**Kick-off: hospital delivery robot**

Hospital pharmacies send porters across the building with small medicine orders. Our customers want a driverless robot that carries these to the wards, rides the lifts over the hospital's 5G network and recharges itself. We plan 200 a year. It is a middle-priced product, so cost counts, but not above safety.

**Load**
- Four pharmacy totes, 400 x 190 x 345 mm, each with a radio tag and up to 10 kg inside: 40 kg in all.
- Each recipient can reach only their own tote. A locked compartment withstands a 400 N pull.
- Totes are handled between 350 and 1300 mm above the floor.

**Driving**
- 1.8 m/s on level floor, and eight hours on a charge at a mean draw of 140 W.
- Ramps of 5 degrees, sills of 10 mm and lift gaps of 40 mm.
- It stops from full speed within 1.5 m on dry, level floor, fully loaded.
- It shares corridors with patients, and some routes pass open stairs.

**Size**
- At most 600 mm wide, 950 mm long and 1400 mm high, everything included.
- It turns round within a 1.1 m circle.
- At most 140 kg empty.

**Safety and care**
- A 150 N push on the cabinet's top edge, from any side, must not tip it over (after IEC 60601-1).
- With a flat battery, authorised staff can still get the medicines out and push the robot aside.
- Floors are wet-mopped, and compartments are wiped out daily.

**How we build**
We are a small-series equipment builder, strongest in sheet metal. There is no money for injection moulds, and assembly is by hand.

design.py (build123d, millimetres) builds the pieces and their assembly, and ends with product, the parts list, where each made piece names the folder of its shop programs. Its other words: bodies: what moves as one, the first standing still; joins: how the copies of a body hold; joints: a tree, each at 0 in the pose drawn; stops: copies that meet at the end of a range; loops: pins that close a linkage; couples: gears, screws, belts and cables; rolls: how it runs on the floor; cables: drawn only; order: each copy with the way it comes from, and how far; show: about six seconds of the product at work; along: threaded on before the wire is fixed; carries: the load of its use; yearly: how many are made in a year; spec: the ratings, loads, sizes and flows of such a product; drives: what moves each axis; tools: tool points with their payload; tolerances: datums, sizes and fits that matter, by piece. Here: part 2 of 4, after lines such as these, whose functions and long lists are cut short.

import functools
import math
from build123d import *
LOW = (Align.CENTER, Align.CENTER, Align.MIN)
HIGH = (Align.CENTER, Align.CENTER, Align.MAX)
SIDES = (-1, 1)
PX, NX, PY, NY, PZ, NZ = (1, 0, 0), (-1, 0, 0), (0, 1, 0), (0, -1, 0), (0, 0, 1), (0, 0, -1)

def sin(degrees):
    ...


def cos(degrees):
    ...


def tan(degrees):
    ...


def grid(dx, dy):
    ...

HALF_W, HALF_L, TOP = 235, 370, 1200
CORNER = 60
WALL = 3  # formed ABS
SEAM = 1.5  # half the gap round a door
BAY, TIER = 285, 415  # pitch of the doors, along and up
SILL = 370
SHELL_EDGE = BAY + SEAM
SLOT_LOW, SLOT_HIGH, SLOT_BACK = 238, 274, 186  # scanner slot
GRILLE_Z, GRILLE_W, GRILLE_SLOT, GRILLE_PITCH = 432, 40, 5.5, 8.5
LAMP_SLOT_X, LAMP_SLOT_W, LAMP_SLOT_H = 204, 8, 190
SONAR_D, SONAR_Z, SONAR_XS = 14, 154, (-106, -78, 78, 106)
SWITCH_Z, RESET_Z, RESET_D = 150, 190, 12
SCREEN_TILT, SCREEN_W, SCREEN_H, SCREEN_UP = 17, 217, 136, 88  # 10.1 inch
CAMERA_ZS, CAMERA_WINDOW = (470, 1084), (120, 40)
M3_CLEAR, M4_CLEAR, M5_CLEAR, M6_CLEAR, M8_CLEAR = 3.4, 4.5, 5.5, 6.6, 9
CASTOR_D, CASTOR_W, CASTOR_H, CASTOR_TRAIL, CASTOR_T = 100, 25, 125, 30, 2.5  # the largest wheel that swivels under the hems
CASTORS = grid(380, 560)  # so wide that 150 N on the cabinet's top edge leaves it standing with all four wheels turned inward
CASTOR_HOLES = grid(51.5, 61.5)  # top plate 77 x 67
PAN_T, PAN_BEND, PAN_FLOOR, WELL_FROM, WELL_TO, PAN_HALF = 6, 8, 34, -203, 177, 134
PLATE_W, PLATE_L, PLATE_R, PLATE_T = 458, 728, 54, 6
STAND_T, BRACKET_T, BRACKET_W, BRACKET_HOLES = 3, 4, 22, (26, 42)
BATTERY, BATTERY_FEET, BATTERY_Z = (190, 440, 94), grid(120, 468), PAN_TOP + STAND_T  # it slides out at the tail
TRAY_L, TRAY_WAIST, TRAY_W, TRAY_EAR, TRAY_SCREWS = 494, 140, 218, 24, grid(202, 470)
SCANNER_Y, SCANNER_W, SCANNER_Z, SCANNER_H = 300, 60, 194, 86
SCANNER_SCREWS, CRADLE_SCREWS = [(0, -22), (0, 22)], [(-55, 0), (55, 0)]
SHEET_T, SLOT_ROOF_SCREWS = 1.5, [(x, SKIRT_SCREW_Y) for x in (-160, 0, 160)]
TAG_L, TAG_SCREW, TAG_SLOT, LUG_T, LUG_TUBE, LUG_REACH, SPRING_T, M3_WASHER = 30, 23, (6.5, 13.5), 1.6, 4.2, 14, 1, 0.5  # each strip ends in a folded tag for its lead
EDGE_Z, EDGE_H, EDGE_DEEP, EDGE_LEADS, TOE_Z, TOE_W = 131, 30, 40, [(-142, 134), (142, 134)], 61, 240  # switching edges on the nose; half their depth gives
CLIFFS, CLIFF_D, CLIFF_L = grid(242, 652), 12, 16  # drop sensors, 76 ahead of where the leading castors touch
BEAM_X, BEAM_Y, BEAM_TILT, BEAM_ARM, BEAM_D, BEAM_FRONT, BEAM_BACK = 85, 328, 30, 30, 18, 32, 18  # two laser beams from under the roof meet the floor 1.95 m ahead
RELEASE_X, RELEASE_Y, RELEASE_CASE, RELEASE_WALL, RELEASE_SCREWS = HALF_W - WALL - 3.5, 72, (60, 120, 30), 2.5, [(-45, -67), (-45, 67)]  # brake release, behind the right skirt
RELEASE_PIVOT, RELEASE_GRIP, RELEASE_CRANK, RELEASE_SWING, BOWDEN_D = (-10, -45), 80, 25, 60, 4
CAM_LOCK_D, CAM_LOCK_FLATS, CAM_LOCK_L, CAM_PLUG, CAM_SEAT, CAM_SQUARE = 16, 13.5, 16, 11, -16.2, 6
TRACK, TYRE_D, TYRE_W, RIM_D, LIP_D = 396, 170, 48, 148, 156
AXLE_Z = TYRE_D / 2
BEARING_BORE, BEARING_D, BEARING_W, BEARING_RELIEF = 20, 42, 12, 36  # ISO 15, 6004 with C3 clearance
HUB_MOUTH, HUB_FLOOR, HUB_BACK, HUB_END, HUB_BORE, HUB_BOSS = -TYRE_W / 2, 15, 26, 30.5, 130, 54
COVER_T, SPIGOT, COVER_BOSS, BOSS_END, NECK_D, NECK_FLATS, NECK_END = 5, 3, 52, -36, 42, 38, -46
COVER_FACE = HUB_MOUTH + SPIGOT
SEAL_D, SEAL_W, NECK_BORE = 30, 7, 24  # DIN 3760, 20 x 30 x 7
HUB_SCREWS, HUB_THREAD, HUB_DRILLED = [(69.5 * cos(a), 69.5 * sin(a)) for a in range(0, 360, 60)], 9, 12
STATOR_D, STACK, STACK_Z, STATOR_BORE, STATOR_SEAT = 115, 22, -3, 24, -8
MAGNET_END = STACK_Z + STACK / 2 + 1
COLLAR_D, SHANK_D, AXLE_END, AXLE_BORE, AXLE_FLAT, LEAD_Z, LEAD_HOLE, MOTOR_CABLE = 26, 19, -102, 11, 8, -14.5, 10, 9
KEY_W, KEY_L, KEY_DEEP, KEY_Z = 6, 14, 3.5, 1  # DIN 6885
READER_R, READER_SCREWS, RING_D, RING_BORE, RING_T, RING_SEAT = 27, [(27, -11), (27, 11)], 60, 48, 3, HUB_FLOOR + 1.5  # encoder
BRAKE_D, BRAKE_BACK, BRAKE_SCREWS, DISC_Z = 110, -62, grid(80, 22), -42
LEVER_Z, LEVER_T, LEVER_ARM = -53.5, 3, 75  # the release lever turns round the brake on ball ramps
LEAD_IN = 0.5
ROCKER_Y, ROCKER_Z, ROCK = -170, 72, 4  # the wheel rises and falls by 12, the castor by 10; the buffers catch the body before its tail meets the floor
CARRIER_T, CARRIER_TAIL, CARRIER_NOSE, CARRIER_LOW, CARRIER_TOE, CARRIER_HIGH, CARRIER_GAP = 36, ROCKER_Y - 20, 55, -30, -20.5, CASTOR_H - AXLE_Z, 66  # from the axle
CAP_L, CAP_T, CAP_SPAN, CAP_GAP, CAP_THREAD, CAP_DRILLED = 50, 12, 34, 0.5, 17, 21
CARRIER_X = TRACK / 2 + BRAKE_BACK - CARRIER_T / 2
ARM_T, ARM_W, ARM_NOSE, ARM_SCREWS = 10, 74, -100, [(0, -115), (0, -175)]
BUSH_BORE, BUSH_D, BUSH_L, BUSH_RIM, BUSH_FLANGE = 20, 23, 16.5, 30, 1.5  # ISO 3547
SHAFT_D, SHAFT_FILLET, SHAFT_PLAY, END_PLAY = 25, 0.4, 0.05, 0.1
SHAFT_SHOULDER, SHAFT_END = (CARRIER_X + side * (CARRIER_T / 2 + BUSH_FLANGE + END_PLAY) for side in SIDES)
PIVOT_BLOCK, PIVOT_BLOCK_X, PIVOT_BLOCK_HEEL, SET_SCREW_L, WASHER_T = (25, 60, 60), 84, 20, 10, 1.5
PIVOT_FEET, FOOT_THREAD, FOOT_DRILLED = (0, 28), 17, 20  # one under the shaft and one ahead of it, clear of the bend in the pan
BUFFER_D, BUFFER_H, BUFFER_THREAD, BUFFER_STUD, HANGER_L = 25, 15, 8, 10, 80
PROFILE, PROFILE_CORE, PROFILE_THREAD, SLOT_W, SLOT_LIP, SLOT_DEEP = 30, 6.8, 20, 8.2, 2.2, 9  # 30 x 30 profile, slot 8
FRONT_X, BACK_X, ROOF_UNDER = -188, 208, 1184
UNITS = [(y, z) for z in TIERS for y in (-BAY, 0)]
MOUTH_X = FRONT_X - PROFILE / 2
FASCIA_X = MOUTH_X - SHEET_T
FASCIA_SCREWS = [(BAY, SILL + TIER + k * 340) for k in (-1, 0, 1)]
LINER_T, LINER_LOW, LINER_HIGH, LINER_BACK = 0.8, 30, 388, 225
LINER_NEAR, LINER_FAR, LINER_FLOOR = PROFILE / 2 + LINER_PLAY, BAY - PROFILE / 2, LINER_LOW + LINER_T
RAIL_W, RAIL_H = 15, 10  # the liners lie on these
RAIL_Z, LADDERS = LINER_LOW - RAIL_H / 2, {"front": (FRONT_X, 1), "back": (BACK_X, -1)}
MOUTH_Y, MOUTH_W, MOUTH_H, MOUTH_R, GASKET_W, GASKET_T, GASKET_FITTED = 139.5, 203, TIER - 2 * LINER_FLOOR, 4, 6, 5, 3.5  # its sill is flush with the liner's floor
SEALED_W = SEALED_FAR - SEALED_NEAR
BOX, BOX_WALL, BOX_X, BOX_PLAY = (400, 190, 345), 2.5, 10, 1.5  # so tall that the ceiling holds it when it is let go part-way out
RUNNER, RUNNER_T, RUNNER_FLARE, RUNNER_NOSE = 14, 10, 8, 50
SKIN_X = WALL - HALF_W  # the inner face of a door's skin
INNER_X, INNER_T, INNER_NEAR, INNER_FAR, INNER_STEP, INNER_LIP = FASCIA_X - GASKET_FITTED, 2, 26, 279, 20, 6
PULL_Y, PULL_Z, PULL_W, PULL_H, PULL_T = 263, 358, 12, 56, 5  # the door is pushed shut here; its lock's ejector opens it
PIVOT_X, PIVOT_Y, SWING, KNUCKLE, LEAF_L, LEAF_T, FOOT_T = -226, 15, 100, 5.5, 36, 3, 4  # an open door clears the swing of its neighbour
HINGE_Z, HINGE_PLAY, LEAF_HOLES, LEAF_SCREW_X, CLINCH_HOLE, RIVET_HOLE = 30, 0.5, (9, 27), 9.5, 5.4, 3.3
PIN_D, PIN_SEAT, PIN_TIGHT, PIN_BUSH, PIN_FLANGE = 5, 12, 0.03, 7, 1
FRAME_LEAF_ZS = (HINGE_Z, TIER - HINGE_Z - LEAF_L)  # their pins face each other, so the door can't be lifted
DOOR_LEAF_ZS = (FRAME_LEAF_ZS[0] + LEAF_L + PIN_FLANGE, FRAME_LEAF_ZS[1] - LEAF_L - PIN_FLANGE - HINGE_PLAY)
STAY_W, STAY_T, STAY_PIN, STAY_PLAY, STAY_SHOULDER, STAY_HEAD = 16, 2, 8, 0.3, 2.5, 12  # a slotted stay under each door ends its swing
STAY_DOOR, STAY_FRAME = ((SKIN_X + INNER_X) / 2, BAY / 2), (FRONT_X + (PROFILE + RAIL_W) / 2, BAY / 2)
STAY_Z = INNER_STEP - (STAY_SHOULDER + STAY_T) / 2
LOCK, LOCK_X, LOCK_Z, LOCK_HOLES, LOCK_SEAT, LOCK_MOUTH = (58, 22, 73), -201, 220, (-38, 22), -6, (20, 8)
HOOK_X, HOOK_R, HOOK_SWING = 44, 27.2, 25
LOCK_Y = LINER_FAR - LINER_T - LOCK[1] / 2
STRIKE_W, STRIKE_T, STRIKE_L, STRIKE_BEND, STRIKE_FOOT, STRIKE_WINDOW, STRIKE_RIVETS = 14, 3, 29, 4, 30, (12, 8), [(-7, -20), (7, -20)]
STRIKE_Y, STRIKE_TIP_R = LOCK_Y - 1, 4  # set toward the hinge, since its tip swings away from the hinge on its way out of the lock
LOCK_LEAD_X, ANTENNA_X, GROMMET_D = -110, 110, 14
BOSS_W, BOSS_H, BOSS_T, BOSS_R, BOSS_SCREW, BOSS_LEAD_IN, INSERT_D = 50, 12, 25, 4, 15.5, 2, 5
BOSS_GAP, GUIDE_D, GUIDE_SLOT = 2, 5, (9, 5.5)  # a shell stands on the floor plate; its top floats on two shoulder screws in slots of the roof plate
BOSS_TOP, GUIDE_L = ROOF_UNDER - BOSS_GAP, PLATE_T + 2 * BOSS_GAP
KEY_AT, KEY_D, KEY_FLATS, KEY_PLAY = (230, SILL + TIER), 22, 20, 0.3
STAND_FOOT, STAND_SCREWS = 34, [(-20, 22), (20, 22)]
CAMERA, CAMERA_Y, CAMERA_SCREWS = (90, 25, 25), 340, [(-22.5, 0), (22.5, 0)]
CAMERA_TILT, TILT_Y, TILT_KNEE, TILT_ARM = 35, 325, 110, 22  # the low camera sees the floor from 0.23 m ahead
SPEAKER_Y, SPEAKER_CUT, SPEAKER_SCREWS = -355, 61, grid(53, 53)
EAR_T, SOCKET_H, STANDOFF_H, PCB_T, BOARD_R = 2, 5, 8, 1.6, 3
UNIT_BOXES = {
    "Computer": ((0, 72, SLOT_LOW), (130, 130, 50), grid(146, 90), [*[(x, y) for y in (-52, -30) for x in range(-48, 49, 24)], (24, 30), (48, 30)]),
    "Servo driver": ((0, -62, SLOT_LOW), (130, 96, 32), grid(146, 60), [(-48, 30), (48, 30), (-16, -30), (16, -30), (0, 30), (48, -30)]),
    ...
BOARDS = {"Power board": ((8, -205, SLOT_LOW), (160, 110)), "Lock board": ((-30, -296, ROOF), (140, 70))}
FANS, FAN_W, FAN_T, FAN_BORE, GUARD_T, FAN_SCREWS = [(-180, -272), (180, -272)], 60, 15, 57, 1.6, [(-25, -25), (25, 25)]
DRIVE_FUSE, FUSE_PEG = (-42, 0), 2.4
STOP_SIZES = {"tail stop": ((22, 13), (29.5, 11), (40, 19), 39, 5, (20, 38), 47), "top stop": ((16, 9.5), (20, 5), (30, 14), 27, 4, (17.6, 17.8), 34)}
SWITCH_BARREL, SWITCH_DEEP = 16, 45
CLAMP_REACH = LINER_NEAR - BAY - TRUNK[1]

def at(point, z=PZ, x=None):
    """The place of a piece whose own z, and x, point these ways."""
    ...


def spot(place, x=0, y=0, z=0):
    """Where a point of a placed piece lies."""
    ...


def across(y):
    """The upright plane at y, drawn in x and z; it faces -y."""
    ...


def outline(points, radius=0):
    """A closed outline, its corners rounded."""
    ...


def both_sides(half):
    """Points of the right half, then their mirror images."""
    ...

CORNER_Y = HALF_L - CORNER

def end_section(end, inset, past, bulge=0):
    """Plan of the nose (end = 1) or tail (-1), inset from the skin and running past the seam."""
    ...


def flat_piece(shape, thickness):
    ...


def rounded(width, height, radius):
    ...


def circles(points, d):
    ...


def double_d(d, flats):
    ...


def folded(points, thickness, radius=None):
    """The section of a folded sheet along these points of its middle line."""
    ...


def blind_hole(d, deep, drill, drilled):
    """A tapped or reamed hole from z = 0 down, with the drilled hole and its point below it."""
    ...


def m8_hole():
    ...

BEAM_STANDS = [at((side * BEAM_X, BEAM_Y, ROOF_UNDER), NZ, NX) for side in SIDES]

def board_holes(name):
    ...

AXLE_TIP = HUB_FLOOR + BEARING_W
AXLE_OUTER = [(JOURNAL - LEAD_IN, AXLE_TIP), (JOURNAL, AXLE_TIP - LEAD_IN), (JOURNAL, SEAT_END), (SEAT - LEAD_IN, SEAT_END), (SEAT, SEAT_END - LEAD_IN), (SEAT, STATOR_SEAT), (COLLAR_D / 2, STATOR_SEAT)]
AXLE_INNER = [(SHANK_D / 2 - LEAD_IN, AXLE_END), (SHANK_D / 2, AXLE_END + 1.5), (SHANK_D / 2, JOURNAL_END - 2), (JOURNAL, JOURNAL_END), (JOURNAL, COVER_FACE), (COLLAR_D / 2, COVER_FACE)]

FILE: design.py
AXLE_DRILLED = LEAD_Z + LEAD_HOLE / 2 + 1
RIM = RIM_D / 2 - 0.05  # a gap for retaining compound in the tyre's band, which lies between the shell's lip and the cover
HOUSING = (BEARING_D - 0.025) / 2  # the tight side of N7 round the bearings, whose outer rings turn in warm aluminium
RING_PILOT = RING_D / 2 + 0.02  # it centres the encoder ring
SHELL_INSIDE = [(HUB_BORE / 2 + LEAD_IN, HUB_MOUTH), (HUB_BORE / 2, HUB_MOUTH + LEAD_IN), (HUB_BORE / 2, MAGNET_END), (HUB_BORE / 2 - 3, MAGNET_END), (HUB_BORE / 2 - 3, HUB_FLOOR),
                (RING_PILOT + LEAD_IN, HUB_FLOOR), (RING_PILOT, HUB_FLOOR + LEAD_IN), (RING_PILOT, RING_SEAT),
                (HOUSING + LEAD_IN, RING_SEAT), (HOUSING, RING_SEAT + LEAD_IN), (HOUSING, AXLE_TIP), (BEARING_RELIEF / 2, AXLE_TIP), (BEARING_RELIEF / 2, AXLE_TIP + 1)]
SHELL_BACK = [(HUB_BOSS / 2, HUB_END), (HUB_BOSS / 2 + HUB_END - HUB_BACK, HUB_BACK), (LIP_D / 2 - LEAD_IN, HUB_BACK), (LIP_D / 2, HUB_BACK - LEAD_IN)]
SHELL_RIM = [(RIM - LEAD_IN, HUB_MOUTH), (RIM, HUB_MOUTH + 1.5), (RIM, TYRE_W / 2), (LIP_D / 2, TYRE_W / 2)]
PILOT = HUB_BORE / 2 - 0.04
COVER_FRONT = [(PILOT - LEAD_IN, COVER_FACE), (PILOT, COVER_FACE - LEAD_IN), (PILOT, HUB_MOUTH), (LIP_D / 2, HUB_MOUTH)]
COVER_BACK = [(NECK_D / 2 - LEAD_IN, NECK_END), (NECK_D / 2, NECK_END + LEAD_IN), (NECK_D / 2, BOSS_END), (COVER_BOSS / 2, BOSS_END), (COVER_BOSS / 2, HUB_MOUTH - COVER_T),
              (LIP_D / 2 - LEAD_IN, HUB_MOUTH - COVER_T), (LIP_D / 2, HUB_MOUTH - COVER_T + LEAD_IN)]
COVER_SEAT = [(HOUSING + LEAD_IN, COVER_FACE), (HOUSING, COVER_FACE - LEAD_IN), (HOUSING, COVER_FACE - BEARING_W), (BEARING_RELIEF / 2, COVER_FACE - BEARING_W),
              (BEARING_RELIEF / 2, COVER_FACE - BEARING_W - 1), (NECK_BORE / 2, COVER_FACE - BEARING_W - 1)]
SEAL_SEAT = [(SEAL_D / 2 + LEAD_IN, NECK_END), (SEAL_D / 2, NECK_END + 1), (SEAL_D / 2, NECK_END + SEAL_W), (NECK_BORE / 2, NECK_END + SEAL_W)]
CLAMP_Z, FLAT_L = BRAKE_BACK - CARRIER_T / 2, CARRIER_T + 0.2
SHAFT_NECK, SHAFT_BODY = (BUSH_BORE - SHAFT_PLAY) / 2, (SHAFT_D - SHAFT_PLAY) / 2
SHAFT_HALF = [(SHAFT_NECK - LEAD_IN, SHAFT_END), (SHAFT_NECK, SHAFT_END - 1.5), (SHAFT_NECK, SHAFT_SHOULDER), (SHAFT_BODY - LEAD_IN, SHAFT_SHOULDER), (SHAFT_BODY, SHAFT_SHOULDER - LEAD_IN)]
CARRIER_EYE = (ROCKER_Y, ROCKER_Z - AXLE_Z)


def make_axle():
    bore = [(AXLE_BORE / 2, AXLE_END), (AXLE_BORE / 2, AXLE_DRILLED), (0, AXLE_DRILLED + AXLE_BORE / 2 / tan(59)), (0, AXLE_TIP)]
    with BuildPart() as axle:
        revolve(Plane.XZ * outline([*AXLE_OUTER, *AXLE_INNER[::-1], *bore]), Axis.Z)
        with Locations((0, -AXLE_FLAT - 5, CLAMP_Z)):  # the cap bears on this flat
            Box(30, 10, FLAT_L, mode=Mode.SUBTRACT)
        with BuildSketch(across(KEY_DEEP - STATOR_BORE / 2)), Locations((0, KEY_Z)):
            SlotOverall(KEY_L, KEY_W, rotation=90)
        extrude(amount=KEY_W, mode=Mode.SUBTRACT)
        extrude(across(0) * circles([(0, LEAD_Z)], LEAD_HOLE), COLLAR_D, mode=Mode.SUBTRACT)
    return axle.part


def make_hub_shell():
    hole = blind_hole(4, HUB_THREAD, 3.3, HUB_DRILLED)
    with BuildPart() as shell:
        revolve(Plane.XZ * outline([*SHELL_INSIDE, (0, AXLE_TIP + 1), (0, HUB_END), *SHELL_BACK, *SHELL_RIM[::-1]]), Axis.Z)
        with Locations([at((x, y, HUB_MOUTH), NZ) for x, y in HUB_SCREWS]):
            add(hole, mode=Mode.SUBTRACT)
    return shell.part


def make_hub_cover():
    with BuildPart() as cover:
        revolve(Plane.XZ * outline([*COVER_FRONT, *COVER_BACK[::-1], *SEAL_SEAT, *COVER_SEAT[::-1]]), Axis.Z)
        extrude(circles(HUB_SCREWS, M4_CLEAR), NECK_END, mode=Mode.SUBTRACT)
        with Locations([(0, side * (NECK_FLATS / 2 + 5), BOSS_END - 1) for side in SIDES]):  # these flats turn the brake disc
            Box(NECK_D, 10, 20, align=HIGH, mode=Mode.SUBTRACT)
    return cover.part


def carrier_outline():
    """Seen along the axle. Its toe and its back meet the buffers."""
    gap, roof = CARRIER_GAP / 2, CAP_GAP - AXLE_FLAT
    with BuildSketch(mode=Mode.PRIVATE) as shape:
        add(outline([(gap, roof), (gap, CARRIER_TOE), (CARRIER_NOSE, CARRIER_TOE), (CARRIER_NOSE, CARRIER_HIGH), (CARRIER_TAIL, CARRIER_HIGH), (CARRIER_TAIL, CARRIER_LOW), (-gap, CARRIER_LOW), (-gap, roof)]))
        low, toe, _, high = shape.vertices().group_by(Axis.Y)
        fillet(low + toe + high, 2)
        fillet(shape.vertices().filter_by_position(Axis.Y, roof - 1, roof + 1), 7.5)
        with Locations((0, -SHANK_D / 4 - 0.05)):
            SlotCenterToCenter(SHANK_D / 2, SHANK_D + 0.1, rotation=90, mode=Mode.SUBTRACT)
    return shape.sketch


def reamed_eye(d, length):
    """A bore along x, with a lead-in at each end."""
    half = [(length / 2, 0), (length / 2, d / 2 + LEAD_IN), (length / 2 - LEAD_IN, d / 2)]
    with BuildPart(mode=Mode.PRIVATE) as eye:
        revolve(outline(both_sides(half)), Axis.X)
    return eye.part


def make_carrier():
    cap_hole, arm_hole, eye = blind_hole(6, CAP_THREAD, 5, CAP_DRILLED), m8_hole(), reamed_eye(BUSH_D, CARRIER_T)
    with BuildPart() as carrier:
        extrude(Plane.YZ * carrier_outline(), CARRIER_T / 2, both=True)
        with Locations((0, *CARRIER_EYE)):
            add(eye, mode=Mode.SUBTRACT)
        extrude(Plane.YZ * circles(BRAKE_SCREWS, M5_CLEAR), CARRIER_T, both=True, mode=Mode.SUBTRACT)
        with Locations([at((0, side * CAP_SPAN / 2, CAP_GAP - AXLE_FLAT), NZ) for side in SIDES]):
            add(cap_hole, mode=Mode.SUBTRACT)
        with Locations([(x, y, CARRIER_HIGH) for x, y in ARM_SCREWS]):
            add(arm_hole, mode=Mode.SUBTRACT)
    return carrier.part


def make_castor_arm():
    """The right one; turned over it is the left one. It steps out past the pan and behind the tyre."""
    castor_x, castor_y = CASTORS[2]
    root, inner, outer, end = CARRIER_X - CARRIER_T / 2, castor_x - ARM_W / 2, castor_x + ARM_W / 2, castor_y - 43
    with BuildPart() as arm:
        with BuildSketch():
            add(outline([(root, ARM_NOSE), (root + 60, ARM_NOSE), (outer, CARRIER_TAIL), (outer, end), (inner, end), (inner, CARRIER_TAIL), (root, CARRIER_TAIL)], 8))
            add(circles([(CARRIER_X, y) for _, y in ARM_SCREWS] + [(castor_x + x, castor_y + y) for x, y in CASTOR_HOLES], M8_CLEAR), mode=Mode.SUBTRACT)
        extrude(amount=ARM_T)
    return arm.part


def make_pivot_shaft():
    hole = m8_hole()
    with BuildPart() as shaft:
        revolve(Plane.XZ * outline([(0, SHAFT_END), *SHAFT_HALF, *[(r, -z) for r, z in reversed(SHAFT_HALF)], (0, -SHAFT_END)]), Axis.Z)
        necks = shaft.edges().filter_by(GeomType.CIRCLE).filter_by(lambda edge: abs(edge.radius - SHAFT_NECK) < 0.01)
        fillet(necks.sort_by(Axis.Z)[1:-1], SHAFT_FILLET)  # the roots of both shoulders
        with Locations(at((0, 0, -SHAFT_END), NZ), at((0, 0, SHAFT_END))):
            add(hole, mode=Mode.SUBTRACT)
    return shaft.part


def make_pivot_block():
    hole, eye = blind_hole(8, FOOT_THREAD, 6.8, FOOT_DRILLED), reamed_eye(SHAFT_D, PIVOT_BLOCK[0])
    with BuildPart() as block:
        with Locations((0, -PIVOT_BLOCK_HEEL, 0)):
            Box(*PIVOT_BLOCK, align=(Align.CENTER, Align.MIN, Align.MIN))
        with Locations((0, 0, ROCKER_Z - PAN_FLOOR)):
            add(eye, mode=Mode.SUBTRACT)
            Cylinder(6 / 2, PIVOT_BLOCK[2], align=LOW, mode=Mode.SUBTRACT)  # set screw
        with Locations([at((0, y, 0), NZ) for y in PIVOT_FEET]):
            add(hole, mode=Mode.SUBTRACT)
    return block.part


def make_axle_cap():
    with BuildPart() as cap:
        Box(CARRIER_T - 1, CAP_L, CAP_T)
        with GridLocations(0, CAP_SPAN, 1, 2):
            Hole(M6_CLEAR / 2)
    return cap.part


def tube(outside, bore, length):
    with BuildPart() as piece:
        with BuildSketch():
            Circle(outside / 2)
            Circle(bore / 2, mode=Mode.SUBTRACT)
        extrude(amount=length)
    return piece.part


# ---------------------------------------------------------------- cabinet
def upright_section():
    face = PROFILE / 2
    slot = outline(both_sides([(SLOT_W / 2, face + 1), (SLOT_W / 2, face - SLOT_LIP), (8.25, face - SLOT_LIP), (8.25, face - 5.25), (4.5, face - SLOT_DEEP)]))
    with BuildSketch(mode=Mode.PRIVATE) as section:
        RectangleRounded(PROFILE, PROFILE, 2)
        Circle(PROFILE_CORE / 2, mode=Mode.SUBTRACT)
        with PolarLocations(0, 4):
            add(slot, mode=Mode.SUBTRACT)
    return section.sketch


def make_upright():
    with BuildPart() as upright:
        extrude(upright_section(), ROOF_UNDER - SILL)
        with Locations((0, 0, 0), (0, 0, ROOF_UNDER - SILL)):
            Cylinder(8 / 2, 2 * PROFILE_THREAD, mode=Mode.SUBTRACT)
        extrude(Plane.YZ * circles([(0, RAIL_Z), (0, TIER + RAIL_Z)], M4_CLEAR), PROFILE, both=True, mode=Mode.SUBTRACT)
    return upright.part


def make_liner_rail():
    """It carries two liners and two door stays, and sets three uprights square and to their pitch."""
    with BuildPart() as rail:
        Box(RAIL_W, 2 * BAY + PROFILE, RAIL_H)
        with Locations(Plane.YZ), GridLocations(BAY, 0, 3, 1):
            Hole(4 / 2)
        with Locations([(0, side * STAY_FRAME[1]) for side in SIDES]):
            Hole(4 / 2)
    return rail.part


def make_fascia():
    with BuildPart() as fascia:
        with BuildSketch(Plane.YZ):
            with Locations((0, SILL + TIER)):
                RectangleRounded(2 * BAY + PROFILE, 2 * (TIER - 1), 3)
            with Locations(UNITS):
                with Locations((MOUTH_Y, TIER / 2)):
                    RectangleRounded(MOUTH_W, MOUTH_H, MOUTH_R, mode=Mode.SUBTRACT)
                with Locations((LOCK_Y, LOCK_Z)):
                    RectangleRounded(LOCK_MOUTH[0] + 1, LOCK_MOUTH[1] + 2, 1, mode=Mode.SUBTRACT)
                with Locations((STAY_DOOR[1] + STAY_W / 2 + 3, STAY_Z + STAY_T / 2)):  # the stay swings in this slot
                    RectangleRounded(54, STAY_T + 3, 1, align=(Align.MAX, Align.CENTER), mode=Mode.SUBTRACT)
            add(circles(FASCIA_SCREWS + [(y, z + hinge + hole) for y, z in UNITS for hinge in FRAME_LEAF_ZS for hole in LEAF_HOLES], M4_CLEAR), mode=Mode.SUBTRACT)
        extrude(amount=SHEET_T)
    return fascia.part


def make_liner_body():
    half, far, back = LINER_T / 2, LINER_FAR - LINER_T, LINER_BACK - LINER_T
    line = [(far, LINER_LOW + half), (LINER_NEAR + half, LINER_LOW + half), (LINER_NEAR + half, LINER_HIGH - half), (far, LINER_HIGH - half)]
    with BuildPart() as liner:
        extrude(Plane.YZ.offset(MOUTH_X) * folded(line, LINER_T, 1), back - MOUTH_X)
        fillet(liner.edges().filter_by(Axis.Z).group_by(Axis.Y)[-1].group_by(Axis.X)[-1], 1.2)
    return liner.part


def make_liner_wall():
    half = LINER_T / 2
    line = [(MOUTH_X, LINER_FAR - half), (LINER_BACK - half, LINER_FAR - half), (LINER_BACK - half, LINER_NEAR)]
    with BuildPart() as liner:
        extrude(Plane.XY.offset(LINER_LOW) * folded(line, LINER_T, 1), LINER_HIGH - LINER_LOW)
        for points, d in (([(FRONT_X, LOCK_Z + z) for z in LOCK_HOLES], M4_CLEAR), ([(LOCK_LEAD_X, LOCK_Z), (ANTENNA_X, LOCK_Z)], GROMMET_D)):
            extrude(across(LINER_FAR) * circles(points, d), 2, both=True, mode=Mode.SUBTRACT)
    return liner.part


def make_runner():
    """It guides the box's side along y = 0; its flared nose begins behind the fascia's edge."""
    return flat_piece(outline([(0, RUNNER_FLARE), (RUNNER_NOSE, 0), (BOX[0], 0), (BOX[0], RUNNER), (0, RUNNER)], 2), RUNNER_T)


def stand(width, height, holes):
    """An angle that stands on z = 0 with its face on y = 0."""
    half = STAND_T / 2
    with BuildPart() as angle:
        extrude(Plane.YZ * folded([(half, height), (half, half), (STAND_FOOT, half)], STAND_T), width / 2, both=True)
        fillet(angle.edges().filter_by(Axis.Y).group_by(Axis.Z)[-1], 3)
        extrude(circles(STAND_SCREWS, M4_CLEAR), STAND_T, mode=Mode.SUBTRACT)
        for points, d in holes:
            extrude(across(0) * circles(points, d), -STAND_T, mode=Mode.SUBTRACT)
    return angle.part


def make_camera_stand():
    rise = ROOF_UNDER - CAMERA_ZS[1]
    return stand(64, rise + 12, [([(x, rise) for x, _ in CAMERA_SCREWS], M3_CLEAR)])


def past_knee(length):
    """On the middle line of the floor camera's stand."""
    return STAND_T / 2 - length * sin(CAMERA_TILT), TILT_KNEE + length * cos(CAMERA_TILT)


TILTED_FACE = Plane((0, *past_knee(TILT_ARM)), NX, (0, -cos(CAMERA_TILT), -sin(CAMERA_TILT))).offset(STAND_T / 2)


def make_floor_camera_stand():
    half = STAND_T / 2
    with BuildPart() as angle:
        extrude(Plane.YZ * folded([past_knee(TILT_ARM + 12), past_knee(0), (half, half), (STAND_FOOT, half)], STAND_T), 64 / 2, both=True)
        extrude(circles(STAND_SCREWS, M4_CLEAR), STAND_T, mode=Mode.SUBTRACT)
        extrude(TILTED_FACE * circles(CAMERA_SCREWS, M3_CLEAR), -STAND_T, mode=Mode.SUBTRACT)
    return angle.part


def along_beam_stand(length):
    """On the middle line of its leaning arm."""
    return STAND_T / 2 - length * sin(BEAM_TILT), STAND_T / 2 + length * cos(BEAM_TILT)


BEAM_FACE = Plane((0, *along_beam_stand(BEAM_ARM)), PX, (0, cos(BEAM_TILT), sin(BEAM_TILT))).offset(STAND_T / 2)
BEAMS = {f"beam {k}": place * Location(BEAM_FACE) for k, place in enumerate(BEAM_STANDS, 1)}
BEAM_WINDOWS = [(x, round(z - (HALF_L - WALL / 2 - y) * tan(BEAM_TILT))) for x, y, z in map(spot, BEAMS.values())]


def make_beam_stand():
    with BuildPart() as angle:
        extrude(Plane.YZ * folded([along_beam_stand(BEAM_ARM + 16), along_beam_stand(0), (STAND_FOOT, STAND_T / 2)], STAND_T), 54 / 2, both=True)
        extrude(circles(STAND_SCREWS, M4_CLEAR), STAND_T, mode=Mode.SUBTRACT)
        extrude(BEAM_FACE * circles([(0, 0)], BEAM_D + 0.5), -STAND_T, mode=Mode.SUBTRACT)
    return angle.part


def make_speaker_stand():
    rise = GRILLE_Z - SILL
    return stand(76, rise + 38, [([(0, rise)], SPEAKER_CUT), ([(x, rise + z) for x, z in SPEAKER_SCREWS], 3)])


# ---------------------------------------------------------------- doors
def make_door_skin():
    with BuildPart() as skin:
        with BuildSketch(Plane.YZ.offset(-HALF_W)):
            with Locations((BAY / 2, TIER / 2)):
                RectangleRounded(BAY - 2 * SEAM, TIER - 2 * SEAM, 3)
            with Locations((PULL_Y, PULL_Z)):
                RectangleRounded(PULL_W + 0.3, PULL_H + 0.3, 4, mode=Mode.SUBTRACT)
        extrude(amount=WALL)
    return skin.part


def make_door_pull():
    return flat_piece(rounded(PULL_W, PULL_H, 4), PULL_T)


def make_door_inner():
    half, relief = INNER_T / 2, 6
    face, lip = INNER_X - half, SKIN_X + half
    hat = [(lip, INNER_LIP), (lip, INNER_STEP + half), (face, INNER_STEP + half)]
    tray = [(SKIN_X + 1, INNER_NEAR + half), (face, INNER_NEAR + half), (face, INNER_FAR - half), (SKIN_X + 1, INNER_FAR - half)]
    with BuildPart() as inner:
        extrude(across(INNER_FAR - relief) * folded([*hat, *[(x, TIER - z) for x, z in reversed(hat)]], INNER_T), INNER_FAR - INNER_NEAR - 2 * relief)
        extrude(Plane.XY.offset(INNER_STEP + relief) * folded(tray, INNER_T), TIER - 2 * (INNER_STEP + relief))
        nuts = [(PIVOT_X + LEAF_SCREW_X, leaf + hole) for leaf in DOOR_LEAF_ZS for hole in LEAF_HOLES]
        extrude(across(INNER_NEAR) * circles(nuts, CLINCH_HOLE), -INNER_T, mode=Mode.SUBTRACT)
        extrude(Plane.XY.offset(INNER_STEP) * circles([STAY_DOOR], CLINCH_HOLE), INNER_T, mode=Mode.SUBTRACT)
        with BuildSketch(Plane.YZ.offset(INNER_X)), Locations((STRIKE_Y, LOCK_Z)):
            with Locations((0, -STRIKE_BEND / 2)):  # the strike's tongue comes through from behind
                RectangleRounded(STRIKE_W + 1, STRIKE_T + STRIKE_BEND + 1, 0.5)
            with Locations(STRIKE_RIVETS):
                Circle(RIVET_HOLE / 2)
        extrude(amount=-INNER_T, mode=Mode.SUBTRACT)
    return inner.part


def make_door_gasket():
    with BuildPart() as gasket:
        with BuildSketch():
            RectangleRounded(SEALED_W + 2 * GASKET_W, MOUTH_H + 2 * GASKET_W, MOUTH_R + GASKET_W)
            RectangleRounded(SEALED_W, MOUTH_H, MOUTH_R, mode=Mode.SUBTRACT)
        extrude(amount=GASKET_T)
    return gasket.part


def make_strike():
    """Its foot lies behind the door's inner panel and bears on it right at the bend."""
    back, neck, low = -INNER_T - STRIKE_T / 2, -10, STRIKE_RIVETS[0][1] - 7
    half = [(STRIKE_W / 2, STRIKE_T), (STRIKE_W / 2, neck), (STRIKE_FOOT / 2, neck), (STRIKE_FOOT / 2, low)]
    with BuildPart() as strike:
        extrude(Plane.XZ * folded([(back, low - 1), (back, 0), (STRIKE_L, 0)], STRIKE_T, STRIKE_BEND), STRIKE_FOOT, both=True)
        extrude(Plane.YZ * outline(both_sides(half), 1), 2 * STRIKE_L, both=True, mode=Mode.INTERSECT)
        fillet(strike.edges().filter_by(Axis.Z).group_by(Axis.X)[-1], STRIKE_TIP_R)
        with BuildSketch(), Locations((STRIKE_L - 5, 0)):  # the hook rises into this window, with 1.5 or more to spare on each side
            RectangleRounded(*STRIKE_WINDOW, 0.5, align=(Align.MAX, Align.CENTER))
        extrude(amount=STRIKE_T, both=True, mode=Mode.SUBTRACT)
        extrude(Plane.YZ.offset(back) * circles(STRIKE_RIVETS, RIVET_HOLE), STRIKE_T, both=True, mode=Mode.SUBTRACT)
    return strike.part


def make_door_stay():
    """It turns on the door's pin, at the origin; the frame's pin meets the end of its slot when the door is fully open."""
    pivot, pin = Vector(PIVOT_X, PIVOT_Y), Vector(STAY_FRAME)
    shut, opened = ((pivot + (Vector(STAY_DOOR) - pivot).rotate(Axis.Z, angle) - pin).length for angle in (0, SWING))
    with BuildPart() as stay:
        with BuildSketch():
            SlotCenterPoint((opened / 2 + 2, 0), (0, 0), STAY_W)
            Circle((STAY_PIN + STAY_PLAY) / 2, mode=Mode.SUBTRACT)
            SlotCenterPoint(((shut + opened) / 2 - 2, 0), (opened - STAY_PLAY / 2, 0), STAY_PIN + STAY_PLAY, mode=Mode.SUBTRACT)
        extrude(amount=STAY_T)
    return stay.part


def frame_leaf_section():
    """About the pivot."""
    top, back = INNER_NEAR - PIVOT_Y - 2, FASCIA_X - PIVOT_X
    with BuildSketch(mode=Mode.PRIVATE) as section:
        add(outline([(-2, 2), (back - FOOT_T, 2), (back - FOOT_T, -PIVOT_Y - 7), (back, -PIVOT_Y - 7), (back, top), (-2, top)], 0.8))
        Circle(KNUCKLE)
    return section.sketch


def knuckle_bore(d):
    """Reamed right through and chamfered at both ends, so that one leaf serves the lower and the upper hinge."""
    r, mouth = (d - PIN_TIGHT) / 2, d / 2 + 0.3
    with BuildPart(mode=Mode.PRIVATE) as bore:
        revolve(Plane.XZ * outline([(0, 0), (mouth, 0), (r, mouth - r), (r, LEAF_L - mouth + r), (mouth, LEAF_L), (0, LEAF_L)]), Axis.Z)
    return bore.part


def make_frame_leaf():
    with BuildPart() as leaf:
        extrude(frame_leaf_section(), LEAF_L)
        add(knuckle_bore(PIN_D), mode=Mode.SUBTRACT)
        extrude(Plane.YZ * circles([(-PIVOT_Y, z) for z in LEAF_HOLES], M4_CLEAR), PROFILE, mode=Mode.SUBTRACT)
    return leaf.part


def door_leaf_section():
    face, web, tip = INNER_NEAR - PIVOT_Y, 4, LEAF_SCREW_X + 6.5
    with BuildSketch(mode=Mode.PRIVATE) as section:
        add(outline([(-web, 0), (web, 0), (web, face - LEAF_T), (tip, face - LEAF_T), (tip, face), (-web, face)], 0.8))
        Circle(KNUCKLE)
    return section.sketch


def make_door_leaf():
    with BuildPart() as leaf:
        extrude(door_leaf_section(), LEAF_L)
        add(knuckle_bore(PIN_BUSH), mode=Mode.SUBTRACT)
        extrude(across(0) * circles([(LEAF_SCREW_X, z) for z in LEAF_HOLES], M4_CLEAR), -PROFILE, mode=Mode.SUBTRACT)
    return leaf.part

def bare_board(name):
    with BuildPart() as board:
        extrude(rounded(*BOARDS[name][1], BOARD_R), PCB_T)
        extrude(circles(board_holes(name), 3.2), PCB_T, mode=Mode.SUBTRACT)
    return board.part


def make_power_board():
    with BuildPart() as board:
        add(bare_board("Power board"))
        with Locations(DRIVE_FUSE):
            Hole(FUSE_PEG / 2)
    return board.part


def make_lock_board():
    return bare_board("Lock board")


# ---------------------------------------------------------------- bought parts
def turned(*points):
    with BuildPart() as piece:
        revolve(Plane.XZ * outline(list(points)), Axis.Z)
    return piece.part


def make_screw(standard, d, length):
    button = standard == "ISO7380"
    head, key = ({3: (5.7, 2), 4: (7.6, 2.5), 5: (9.5, 3), 6: (10.5, 4), 8: (14, 5)} if button else {4: (7, 3), 5: (8.5, 4), 6: (10, 5)})[d]
    high = 0.55 * d if button else d
    crown = [(head / 2, 0.15 * high), (0.45 * head, 0.4 * high), (0.24 * head, high)] if button else [(head / 2, 0.9 * high), (0.45 * head, high)]
    with BuildPart() as screw:
        revolve(Plane.XZ * outline([(0, -length), (0.4 * d, -length), (d / 2, 0.1 * d - length), (d / 2, 0), (head / 2, 0), *crown, (0, high)]), Axis.Z)
        with BuildSketch(Plane.XY.offset(high)):
            RegularPolygon(key / 2, 6, major_radius=False)
        extrude(amount=-0.55 * high, mode=Mode.SUBTRACT)
    return screw.part


def make_nut(d, flats, high):
    with BuildPart() as nut:
        with BuildSketch():
            RegularPolygon(flats / 2, 6, major_radius=False)
            Circle(d / 2, mode=Mode.SUBTRACT)
        extrude(amount=high)
    return nut.part


def make_security_screw(length):
    with BuildPart() as screw:
        add(make_screw("ISO7380", 4, length))
        Cylinder(0.5, 2, align=LOW)  # this pin keeps a plain key out
    return screw.part


def with_flange(part):
    with BuildPart() as screw:
        add(part)
        Cylinder(9.4 / 2, 0.8, align=LOW)
    return screw.part


def with_socket(part, flats, deep):
    with BuildPart() as screw:
        add(part)
        with BuildSketch(screw.faces().sort_by(Axis.Z)[-1]):
            RegularPolygon(flats / 2, 6, major_radius=False)
        extrude(amount=-deep, mode=Mode.SUBTRACT)
    return screw.part


def make_set_screw():
    return with_socket(turned((0, 0), (3, 0), (3, 0.6 - SET_SCREW_L), (2.4, -SET_SCREW_L), (0, -SET_SCREW_L)), 3, 3.1)


def make_stay_pin():
    top = 2 * STAY_SHOULDER
    return with_socket(turned((0, -8), (1.6, -8), (2, -7.6), (2, 0), (STAY_PIN / 2, 0), (STAY_PIN / 2, STAY_SHOULDER), (STAY_HEAD / 2, STAY_SHOULDER), (STAY_HEAD / 2, top), (0, top)), 3, 2.5)


def make_guide_screw():
    top = GUIDE_L + 4
    return with_socket(turned((0, -8), (1.6, -8), (2, -7.6), (2, 0), (GUIDE_D / 2, 0), (GUIDE_D / 2, GUIDE_L), (4.5, GUIDE_L), (4.5, top), (0, top)), 2.5, 2.5)


def make_cable_lug():
    """Its palm lies on z = 0, and its lead leaves along x."""
    with BuildPart() as lug:
        with BuildSketch():
            SlotCenterPoint((2.5, 0), (0, 0), 8)
            Circle(4.3 / 2, mode=Mode.SUBTRACT)
        extrude(amount=LUG_T)
        barrel = Plane.YZ.offset(LUG_REACH)
        extrude(barrel * circles([(0, LUG_TUBE / 2 + 0.1)], LUG_TUBE), -7)
        extrude(barrel * circles([(0, LUG_TUBE / 2 + 0.1)], 2.6), -4.5, mode=Mode.SUBTRACT)
    return lug.part


def make_clinch_nut():
    return turned((2, -0.9), (CLINCH_HOLE / 2, -0.9), (CLINCH_HOLE / 2, 0), (3.95, 0), (3.95, 2), (2, 2))


def make_buffer():
    r = BUFFER_D / 2
    return turned((3, 0), (r, 0), (r, BUFFER_H - 1), (r - 1, BUFFER_H), (0, BUFFER_H), (0, BUFFER_THREAD), (3, BUFFER_THREAD))


def make_stud_buffer():
    r = BUFFER_D / 2
    return turned((0, -BUFFER_STUD), (3, -BUFFER_STUD), (3, 0), (r, 0), (r, BUFFER_H - 1), (r - 1, BUFFER_H), (0, BUFFER_H))


def make_lock_nut(d, flats, high, over_ring):
    with BuildPart() as nut:
        add(make_nut(d, flats, high))
        add(turned((d / 2, high), (0.47 * flats, high), (0.4 * flats, over_ring), (d / 2, over_ring)))
    return nut.part


def make_slot_nut():
    """The profile's face is z = 0, its slot runs along x."""
    with BuildPart() as nut:
        extrude(Plane.YZ * outline(both_sides([(3.9, -0.6), (3.9, -SLOT_LIP), (7.8, -SLOT_LIP), (7.8, -4.8), (6, -6.6)])), 7, both=True)
        Hole(4 / 2)
    return nut.part


def make_standoff(d, flats, high, stud):
    with BuildPart() as standoff:
        with BuildSketch():
            RegularPolygon(flats / 2, 6, major_radius=False)
        extrude(amount=high)
        Cylinder(d / 2, stud, align=HIGH)
        with Locations((0, 0, high)):
            Cylinder(d / 2, 2 * d + 0.5, align=HIGH, mode=Mode.SUBTRACT)
    return standoff.part


def make_insert():
    return turned((2, 0), (INSERT_D / 2, 0), (INSERT_D / 2, -6), (2, -6))


def make_rivet(grip):
    return turned((0.9, 1.2), (2.2, 1), (3.25, 0.4), (3.25, 0), (1.6, 0), (1.6, -grip), (2.3, -grip), (2.3, -grip - 1.5), (1.6, -grip - 3.2), (0.9, -grip - 3.2))


def make_dowel(d, length):
    with BuildPart() as dowel:
        Cylinder(d / 2, length, align=LOW)
        chamfer(dowel.edges().filter_by(GeomType.CIRCLE), 0.4)
    return dowel.part


def make_bush(bore, outside, length, flange, thick):
    end = thick - length
    return turned((bore / 2, end), (outside / 2 - 0.4, end), (outside / 2, end + 0.8), (outside / 2, 0), (flange / 2, 0), (flange / 2, thick), (bore / 2 + 0.3, thick), (bore / 2, thick - 0.3))


def make_grommet():
    """Its skin closes round the two leads that pierce it."""
    r = GROMMET_D / 2
    return turned((r - 2, -1.5), (r + 2, -1.5), (r + 2, 0), (r, 0), (r, LINER_T), (r + 1, LINER_T), (r, LINER_T + 1.5), (r - 2, LINER_T + 1.5), (r - 2, 0.5), (3.2, 0.5), (3.2, 0), (r - 2, 0))


def make_snap_bushing(hole):
    r, barb = hole / 2 - 0.1, -PLATE_T - 0.1
    with BuildPart() as bushing:
        add(turned((r - 1.4, 1), (r - 0.9, 1.5), (r + 2, 1.5), (r + 2, 0), (r, 0), (r, barb), (r + 0.6, barb), (r - 0.4, barb - 2.5), (r - 1.4, barb - 2.5)))
        with Locations((0, 0, -0.5)), PolarLocations(r, 8):
            Box(6, 1, 10, align=HIGH, mode=Mode.SUBTRACT)
    return bushing.part


def make_harness_clamp():
    with BuildPart() as clamp:
        extrude(rounded(38, 38, 3), 2)
        Box(6, 12, CLAMP_REACH - 16, align=LOW)
        with BuildSketch(Plane.XZ), Locations((0, CLAMP_REACH)):
            Circle(16.5)
            Circle(14.5, mode=Mode.SUBTRACT)
        extrude(amount=6, both=True)
    return clamp.part


def make_castor_plate():
    with BuildPart() as plate:
        extrude(rounded(67, 77, 6), -CASTOR_T)
        extrude(circles(CASTOR_HOLES, 8.2), -CASTOR_T, mode=Mode.SUBTRACT)
        revolve(Plane.XZ * outline([(0, -CASTOR_T), (18, -CASTOR_T), (23, -6.9), (5, -6.9), (5, -14.1), (7.4, -14.1), (4.8, -16.6), (0, -16.6)]), Axis.Z)  # upper race and king pin
    return plate.part


CASTOR_AXLE = at((0, -CASTOR_TRAIL, CASTOR_D / 2 - CASTOR_H), PX)


def make_castor_fork():
    top, hub, axle = -11.5, 32, CASTOR_D / 2 - CASTOR_H
    with BuildPart() as fork:
        leg = (hub + CASTOR_T) / 2
        extrude(Plane.XZ * folded([(-leg, -CASTOR_H), (-leg, top - CASTOR_T / 2), (leg, top - CASTOR_T / 2), (leg, -CASTOR_H)], CASTOR_T, 4), CASTOR_D, both=True)
        extrude(Plane.YZ * outline([(25, 0), (25, top - 9), (4 - CASTOR_TRAIL, axle - 10), (-CASTOR_TRAIL - 13, axle - 10), (-22, 0)], 7), hub, both=True, mode=Mode.INTERSECT)
        with Locations((0, 0, top)):  # lower race
            Cone(25, 23, 4.5, align=LOW)
            Cylinder(5.1, 20, mode=Mode.SUBTRACT)
        with Locations(CASTOR_AXLE):
            Cylinder(4, hub + 16)
        for side in SIDES:
            with BuildSketch(Plane(CASTOR_AXLE).offset(side * (hub / 2 + CASTOR_T))):
                RegularPolygon(6.4, 6, major_radius=False)
            extrude(amount=side * 5)
    return fork.part


def make_castor_wheel():
    half = [(15.8, 4.1), (15.8, 9), (5, 9), (5, CASTOR_D / 2 - 13), (CASTOR_W / 2, CASTOR_D / 2 - 10), (CASTOR_W / 2, CASTOR_D / 2)]
    with BuildPart() as wheel:
        revolve(Plane.XZ * outline([(r, z) for z, r in both_sides(half)]), Axis.Z)
        fillet(wheel.edges().filter_by(GeomType.CIRCLE).group_by(SortBy.RADIUS)[-1], 4)
    return wheel.part


def make_tyre():
    with BuildPart() as tyre:
        Cylinder(TYRE_D / 2, TYRE_W)
        fillet(tyre.edges().filter_by(GeomType.CIRCLE), 5)
        Hole(RIM_D / 2)
    return tyre.part


def make_bearing_ring(bore, outside):
    with BuildPart() as ring:
        Cylinder(outside / 2, BEARING_W, align=LOW)
        Hole(bore / 2)
        chamfer(ring.edges().filter_by(GeomType.CIRCLE), 0.3)
    return ring.part


def make_shaft_seal():
    r = BEARING_BORE / 2
    return turned((r + 1, 0), (SEAL_D / 2, 0), (SEAL_D / 2, SEAL_W - 0.5), (SEAL_D / 2 - 0.5, SEAL_W), (SEAL_D / 2 - 1.5, SEAL_W), (SEAL_D / 2 - 1.5, 1.5), (r + 2, 1.5), (r + 2, 5.5), (r, 5.5), (r, 4.5))


def make_stator():
    with BuildPart() as stator:
        with Locations((0, 0, STACK_Z)):
            Cylinder(STATOR_D / 2, STACK)
            with PolarLocations(STATOR_D / 2, 27):  # slot mouths
                Box(5, 2.5, STACK, mode=Mode.SUBTRACT)
        with BuildSketch(Plane.XZ), Locations((47, STACK_Z)):  # windings
            RectangleRounded(14, STACK + 10, 4)
        revolve(axis=Axis.Z)
        for z, way in ((0, 1), (2 * STACK_Z, -1)):  # the web between hub and stack
            with BuildSketch(Plane.XY.offset(z)):
                Circle(38)
                Circle(19, mode=Mode.SUBTRACT)
            extrude(amount=way * STACK, mode=Mode.SUBTRACT)
        with Locations((0, 0, STATOR_SEAT)):
            Cylinder(20, STACK, align=HIGH, mode=Mode.SUBTRACT)
        for points, d in (([(0, 0)], STATOR_BORE), (READER_SCREWS, 3), ([(0, -28)], 12)):
            extrude(circles(points, d), STACK, both=True, mode=Mode.SUBTRACT)
        with Locations((0, -STATOR_BORE / 2, 0)):
            Box(KEY_W, 5.6, 2 * STACK, mode=Mode.SUBTRACT)
    return stator.part


def make_magnet_ring():
    with BuildPart() as ring:
        with BuildSketch():
            Circle(HUB_BORE / 2 - 0.03)
            Circle(STATOR_D / 2 + 0.6, mode=Mode.SUBTRACT)
            with PolarLocations(STATOR_D / 2, 30):  # gaps between the magnets
                Rectangle(7, 1.5, mode=Mode.SUBTRACT)
        extrude(amount=-STACK - 2)
    return ring.part


def make_key():
    with BuildPart() as key:
        with BuildSketch():
            SlotOverall(KEY_L, KEY_W)
        extrude(amount=KEY_W)
    return key.part


def make_encoder_reader():
    with BuildPart() as reader:
        with Locations((READER_R, 0, 0)):
            Box(12, 30, 3, align=LOW)
            Box(12, 14, RING_SEAT - RING_T - 0.5, align=LOW)
        extrude(circles(READER_SCREWS, M3_CLEAR), 3, mode=Mode.SUBTRACT)
    return reader.part


def make_brake_body():
    r = BRAKE_D / 2
    with BuildPart() as brake:
        revolve(Plane.XZ * outline([(10.5, BRAKE_BACK), (r, BRAKE_BACK), (r, DISC_Z + 6), (28, DISC_Z + 6), (28, DISC_Z + 3.05), (r - 6, DISC_Z + 3.05), (r - 6, DISC_Z - 3.05), (23, DISC_Z - 3.05), (23, NECK_END - 2), (10.5, NECK_END - 2)]), Axis.Z)
        extrude(Plane.XY.offset(BRAKE_BACK) * circles(BRAKE_SCREWS, 5), 12, mode=Mode.SUBTRACT)
        with BuildSketch(Plane.YZ.offset(20)), Locations((LEVER_ARM, LEVER_Z)):  # the Bowden sheath bears on this lug
            with Locations((-12, 0)):
                Rectangle(36, 12)
            Circle(BOWDEN_D / 2 + 0.5, mode=Mode.SUBTRACT)
        extrude(amount=6)
        with BuildSketch(Plane.XY.offset(LEVER_Z)):  # the lever's groove
            Circle(r + 0.2)
            Circle(r - 4, mode=Mode.SUBTRACT)
        extrude(amount=LEVER_T / 2 + 0.1, both=True, mode=Mode.SUBTRACT)
    return brake.part


def make_brake_lever():
    r = BRAKE_D / 2
    with BuildPart() as lever:
        with BuildSketch():
            Circle(r)
            RectangleRounded(12, LEVER_ARM + 6, 3, align=(Align.CENTER, Align.MIN))
            Circle(r - 3.95, mode=Mode.SUBTRACT)
        extrude(amount=LEVER_T / 2, both=True)
    return lever.part


def make_release_case():
    """A closed pocket that hangs from z = 0, with its mouth at x = 0."""
    (deep, wide, high), mouth = RELEASE_CASE, (Align.MAX, Align.CENTER, Align.CENTER)
    with BuildPart() as case:
        with BuildSketch(), Locations(RELEASE_SCREWS):
            RectangleRounded(20, 15, 0.4)
            Circle(M4_CLEAR / 2, mode=Mode.SUBTRACT)
        extrude(amount=-EAR_T)
        with Locations((0, 0, -high / 2)):
            Box(deep, wide, high, align=mouth)
            Box(deep - RELEASE_WALL, wide - 2 * RELEASE_WALL, high - 2 * RELEASE_WALL, align=mouth, mode=Mode.SUBTRACT)
        extrude(circles([RELEASE_PIVOT], 6), -high)
        ways = [(RELEASE_PIVOT[1] + RELEASE_CRANK, side * BOWDEN_D - high / 2) for side in SIDES]
        extrude(Plane.YZ.offset(-deep) * circles(ways, BOWDEN_D + 0.5), RELEASE_WALL, mode=Mode.SUBTRACT)
    return case.part


def make_release_lever():
    with BuildPart() as lever:
        with BuildSketch():
            Circle(7)
            RectangleRounded(8, RELEASE_GRIP, 3, align=(Align.CENTER, Align.MIN))
        extrude(amount=9, both=True)
        Cylinder(7, RELEASE_CASE[2] - 2 * RELEASE_WALL - 0.4)
        Hole(3.1)
    return lever.part


def make_brake_disc():
    with BuildPart() as disc:
        Cylinder(BRAKE_D / 2 - 8, 6)
        with BuildSketch():
            Circle(NECK_D / 2 + 0.05)
            Rectangle(2 * NECK_D, NECK_FLATS + 0.1, mode=Mode.INTERSECT)
        extrude(amount=3, both=True, mode=Mode.SUBTRACT)
    return disc.part


def make_battery():
    with BuildPart() as battery:
        extrude(rounded(*BATTERY[:2], 6), BATTERY[2])
        extrude(rounded(BATTERY[0], TRAY_L, 4), 3)  # feet
        extrude(circles(BATTERY_FEET, M6_CLEAR), 3, mode=Mode.SUBTRACT)
        with Locations((0, -BATTERY[1] / 2, BATTERY[2] / 2)):  # power and signal socket
            Box(60, 16, 20)
    return battery.part


def make_unit_box(name):
    """An electric unit with its screw ears and its keyed sockets."""
    (*_, level), (length, width, high), screws, sockets = UNIT_BOXES[name]
    with BuildPart() as unit:
        extrude(rounded(length, width, 4), high)
        if name.startswith(("Computer", "Converter")):
            with Locations((0, 0, high)), GridLocations(0, 6, 1, 5):  # cooling fins
                Box(length, 3, 16, mode=Mode.SUBTRACT)
        with BuildSketch(), Locations(screws):
            RectangleRounded(18, 18, 0.9)
            Circle(M4_CLEAR / 2, mode=Mode.SUBTRACT)
        extrude(amount=EAR_T)
        with Locations([(x, y, high if level == SLOT_LOW else 8) for x, y in sockets]):
            Box(14, 2 * SOCKET_H, 2 * SOCKET_H)
    return unit.part


def make_fan_frame():
    with BuildPart() as frame:
        extrude(rounded(FAN_W, FAN_W, 4), FAN_T)
        Hole(FAN_BORE / 2)
        extrude(circles(grid(50, 50), 4.3), FAN_T, mode=Mode.SUBTRACT)
        Cylinder(13, 2.5, align=LOW)
        Cylinder(1.5, 10, align=LOW)
        for turn in (0, 90):
            Box(FAN_BORE + 1, 3, 2.5, rotation=(0, 0, turn), align=LOW)
    return frame.part


def make_fan_rotor():
    with BuildPart() as rotor:
        with Locations((0, 0, 8.6)):
            Cylinder(13, 12)
            with PolarLocations(19, 7):
                Box(16, 13, 1, rotation=(40, 0, 0))
        Cylinder(1.55, 10.1, align=LOW, mode=Mode.SUBTRACT)
    return rotor.part


def make_fan_guard():
    with BuildPart() as guard:
        with BuildSketch():
            for r in (29, 23, 17, 11):
                Circle(r + 0.8)
                Circle(r - 0.8, mode=Mode.SUBTRACT)
            for turn in (45, -45):
                Rectangle(70, 1.6, rotation=turn)
            with Locations(grid(50, 50)):
                Circle(4)
                Circle(M4_CLEAR / 2, mode=Mode.SUBTRACT)
        extrude(amount=GUARD_T)
    return guard.part


def make_scanner():
    with BuildPart() as scanner:
        extrude(rounded(SCANNER_W, SCANNER_W, 5), SLOT_LOW - SCANNER_Z)
        with Locations((0, 0, SCANNER_H)):
            Cone(28, 25, SCANNER_Z + SCANNER_H - SLOT_LOW, align=HIGH)
        with Locations([at((x, -SCANNER_W / 2, 14), NY) for x in (-12, 12)]):  # M12 sockets
            Cylinder(6, 10, align=LOW)
        extrude(circles(SCANNER_SCREWS, 3), 7, mode=Mode.SUBTRACT)
    return scanner.part


def make_depth_camera():
    with BuildPart() as camera:
        with BuildSketch():
            SlotOverall(*CAMERA[:2])
        extrude(amount=CAMERA[2])
        extrude(Plane.XY.offset(CAMERA[2]) * circles([(-30, 0), (-10, 0), (20, 0), (33, 0)], 9), -1, mode=Mode.SUBTRACT)
        extrude(circles(CAMERA_SCREWS, 3), 7, mode=Mode.SUBTRACT)
    return camera.part


def make_speaker():
    with BuildPart() as speaker:
        extrude(rounded(66, 66, 8), 1)
        revolve(Plane.XZ * outline([(0, 0), (30, 0), (25, -19), (22.5, -19), (22.5, -33), (0, -33)]), Axis.Z)
        with Locations((0, 0, 1)):
            Cone(8, 27, 12, align=HIGH, mode=Mode.SUBTRACT)
        extrude(circles(SPEAKER_SCREWS, 3.6), 1, mode=Mode.SUBTRACT)
    return speaker.part


def make_screen():
    with BuildPart() as screen:
        extrude(rounded(SCREEN_W + 18, SCREEN_H + 19, 4), -5)
        extrude(rounded(SCREEN_W - 40, SCREEN_H - 30, 4), -14)
    return screen.part


def make_turn_lamp():
    with BuildPart() as lamp:
        with BuildSketch(Plane.YZ), Locations((0, CORNER - WALL - 2)):
            Rectangle(LAMP_SLOT_H + 16, 4)
        revolve(axis=Axis.Y, revolution_arc=24)
    return lamp.part


def make_sonar():
    return turned((0, 1), (6, 1), (6, 1.5), (8, 1.5), (8.5, 0), (SONAR_D / 2, 0), (SONAR_D / 2, -18), (0, -18))


def make_bumper_edge():
    """It wraps round both corners of the nose."""
    skin = end_section(1, 0, 0)
    with BuildPart() as edge:
        extrude(Pos(0, EDGE_DEEP) * skin, EDGE_H / 2, both=True)
        fillet(edge.edges().filter_by(Axis.Z, reverse=True).filter_by_position(Axis.Y, SHELL_EDGE + EDGE_DEEP + 1, 2 * HALF_L), 3)
        extrude(skin, EDGE_H, both=True, mode=Mode.SUBTRACT)
        split(bisect_by=across(CORNER_Y + 24), keep=Keep.BOTTOM)
    return edge.part


def make_toe_edge():
    with BuildPart() as edge:
        Box(TOE_W, EDGE_H, EDGE_DEEP, align=LOW)
        fillet(edge.edges().group_by(Axis.Z)[-1], 8)
    return edge.part


def make_cliff_sensor():
    return turned((0, 9.5), (5, 9.5), (5, 10), (8, 10), (8, 0), (CLIFF_D / 2, 0), (CLIFF_D / 2, -CLIFF_L), (0, -CLIFF_L))


def make_beam_sensor():
    with BuildPart() as sensor:
        with Locations((0, 0, BEAM_FRONT)):
            Cylinder(BEAM_D / 2, BEAM_FRONT + BEAM_BACK, align=HIGH)
            with GridLocations(7, 0, 2, 1):  # lenses
                Cylinder(3, 1, align=HIGH, mode=Mode.SUBTRACT)
    return sensor.part


def make_stop_body(which):
    (d, barrel), (collar, high), _, _, travel, *_ = STOP_SIZES[which]
    stem, floor = 0.41 * d + 0.15, high - travel - 0.9
    return turned((0, floor), (stem, floor), (stem, high), (collar / 2 - 1, high), (collar / 2, high - 1), (collar / 2, 0), (d / 2, 0), (d / 2, -barrel), (0, -barrel))


def make_stop_head(which):
    (d, _), (_, collar), (across_head, high), rise, *_ = STOP_SIZES[which]
    with BuildPart() as head:
        revolve(Plane.XZ * outline([(0, collar - 0.8), (0.41 * d, collar - 0.8), (0.41 * d, rise - high), (across_head / 2, rise - high), (across_head / 2, rise), (0, rise)]), Axis.Z)
        fillet(head.edges().group_by(Axis.Z)[-1], high / 2)
    return head.part


def contacts_behind(barrel, coupling, block, deep):
    """The contact block that clips on a panel switch's barrel."""
    with BuildPart() as contacts:
        with Locations((0, 0, -barrel)):
            Box(*coupling, 5, align=HIGH)
            Box(*block, deep - barrel, align=HIGH)
    return contacts.part


def make_stop_contacts(which):
    (_, barrel), (collar, _), *_, block, deep = STOP_SIZES[which]
    return contacts_behind(barrel, (collar, collar), block, deep)


def make_main_switch():
    with BuildPart() as switch:
        add(turned((0, 2), (11.65, 2), (11.65, 9), (13.5, 9), (15, 7.5), (15, 0), (11, 0), (11, -SWITCH_BARREL), (0, -SWITCH_BARREL)))
        with Locations((0, 11.5, 0)):  # lug
            Box(3, 2.4, 1.6, align=HIGH)
    return switch.part


def make_main_switch_handle():
    with BuildPart() as handle:
        add(turned((0, 2), (11.5, 2), (11.5, 9.5), (0, 9.5)))
        extrude(Plane.XY.offset(9.3) * rounded(8, 27, 3.5), 15.7, taper=3)
    return handle.part


def make_reset_button():
    return turned((0, 3), (4.5, 3), (4.5, 1.5), (7, 1.5), (7.5, 0), (RESET_D / 2, 0), (RESET_D / 2, -20), (0, -20))


def make_key_release():
    with BuildPart() as lock:
        Cone(14, 12, 3, align=LOW)
        extrude(double_d(KEY_D, KEY_FLATS), -40)
        with Locations((0, 0, 3)):
            Box(2, 9, 12, mode=Mode.SUBTRACT)
    return lock.part


def make_cam_lock_barrel():
    with BuildPart() as barrel:
        Cone(9.5, 8.7, 2, align=LOW)
        extrude(double_d(CAM_LOCK_D, CAM_LOCK_FLATS), -CAM_LOCK_L)
        Hole(CAM_PLUG / 2 + 0.05)
    return barrel.part


def make_cam_lock_plug():
    with BuildPart() as plug:
        with Locations((0, 0, 2)):
            Cylinder(CAM_PLUG / 2, 2 - CAM_SEAT, align=HIGH)
            Box(2.3, 6.8, 8, align=HIGH, mode=Mode.SUBTRACT)  # keyway
        extrude(Plane.XY.offset(CAM_SEAT) * rounded(CAM_SQUARE, CAM_SQUARE, 0.6), 0.2 - SHEET_T)  # this square turns the cam
        with Locations((0, 0, CAM_SEAT)):
            Cylinder(4 / 2, 2 * 7, mode=Mode.SUBTRACT)
    return plug.part


def make_lock_case():
    """The strike comes in along x, at z = 0."""
    with BuildPart() as case:
        with BuildSketch(Plane.XZ), Locations((LOCK[0] / 2, sum(LOCK_HOLES) / 2)):
            RectangleRounded(LOCK[0], LOCK[2], 3)
        extrude(amount=LOCK[1] / 2, both=True)
        with Locations((12, 0, 0)):
            Box(26, *LOCK_MOUTH, mode=Mode.SUBTRACT)
        with Locations((28, 0, -9)):
            Box(48, 3.2, 36, mode=Mode.SUBTRACT)
        extrude(Plane.XZ * circles([(HOOK_X, 0)], 4), 2, both=True)
        screws = [(FRONT_X - LOCK_X, z) for z in LOCK_HOLES]
        extrude(Plane.XZ * circles(screws, M4_CLEAR), LOCK[1], both=True, mode=Mode.SUBTRACT)
        extrude(across(LOCK_SEAT) * circles(screws, 8), LOCK[1], mode=Mode.SUBTRACT)
    return case.part
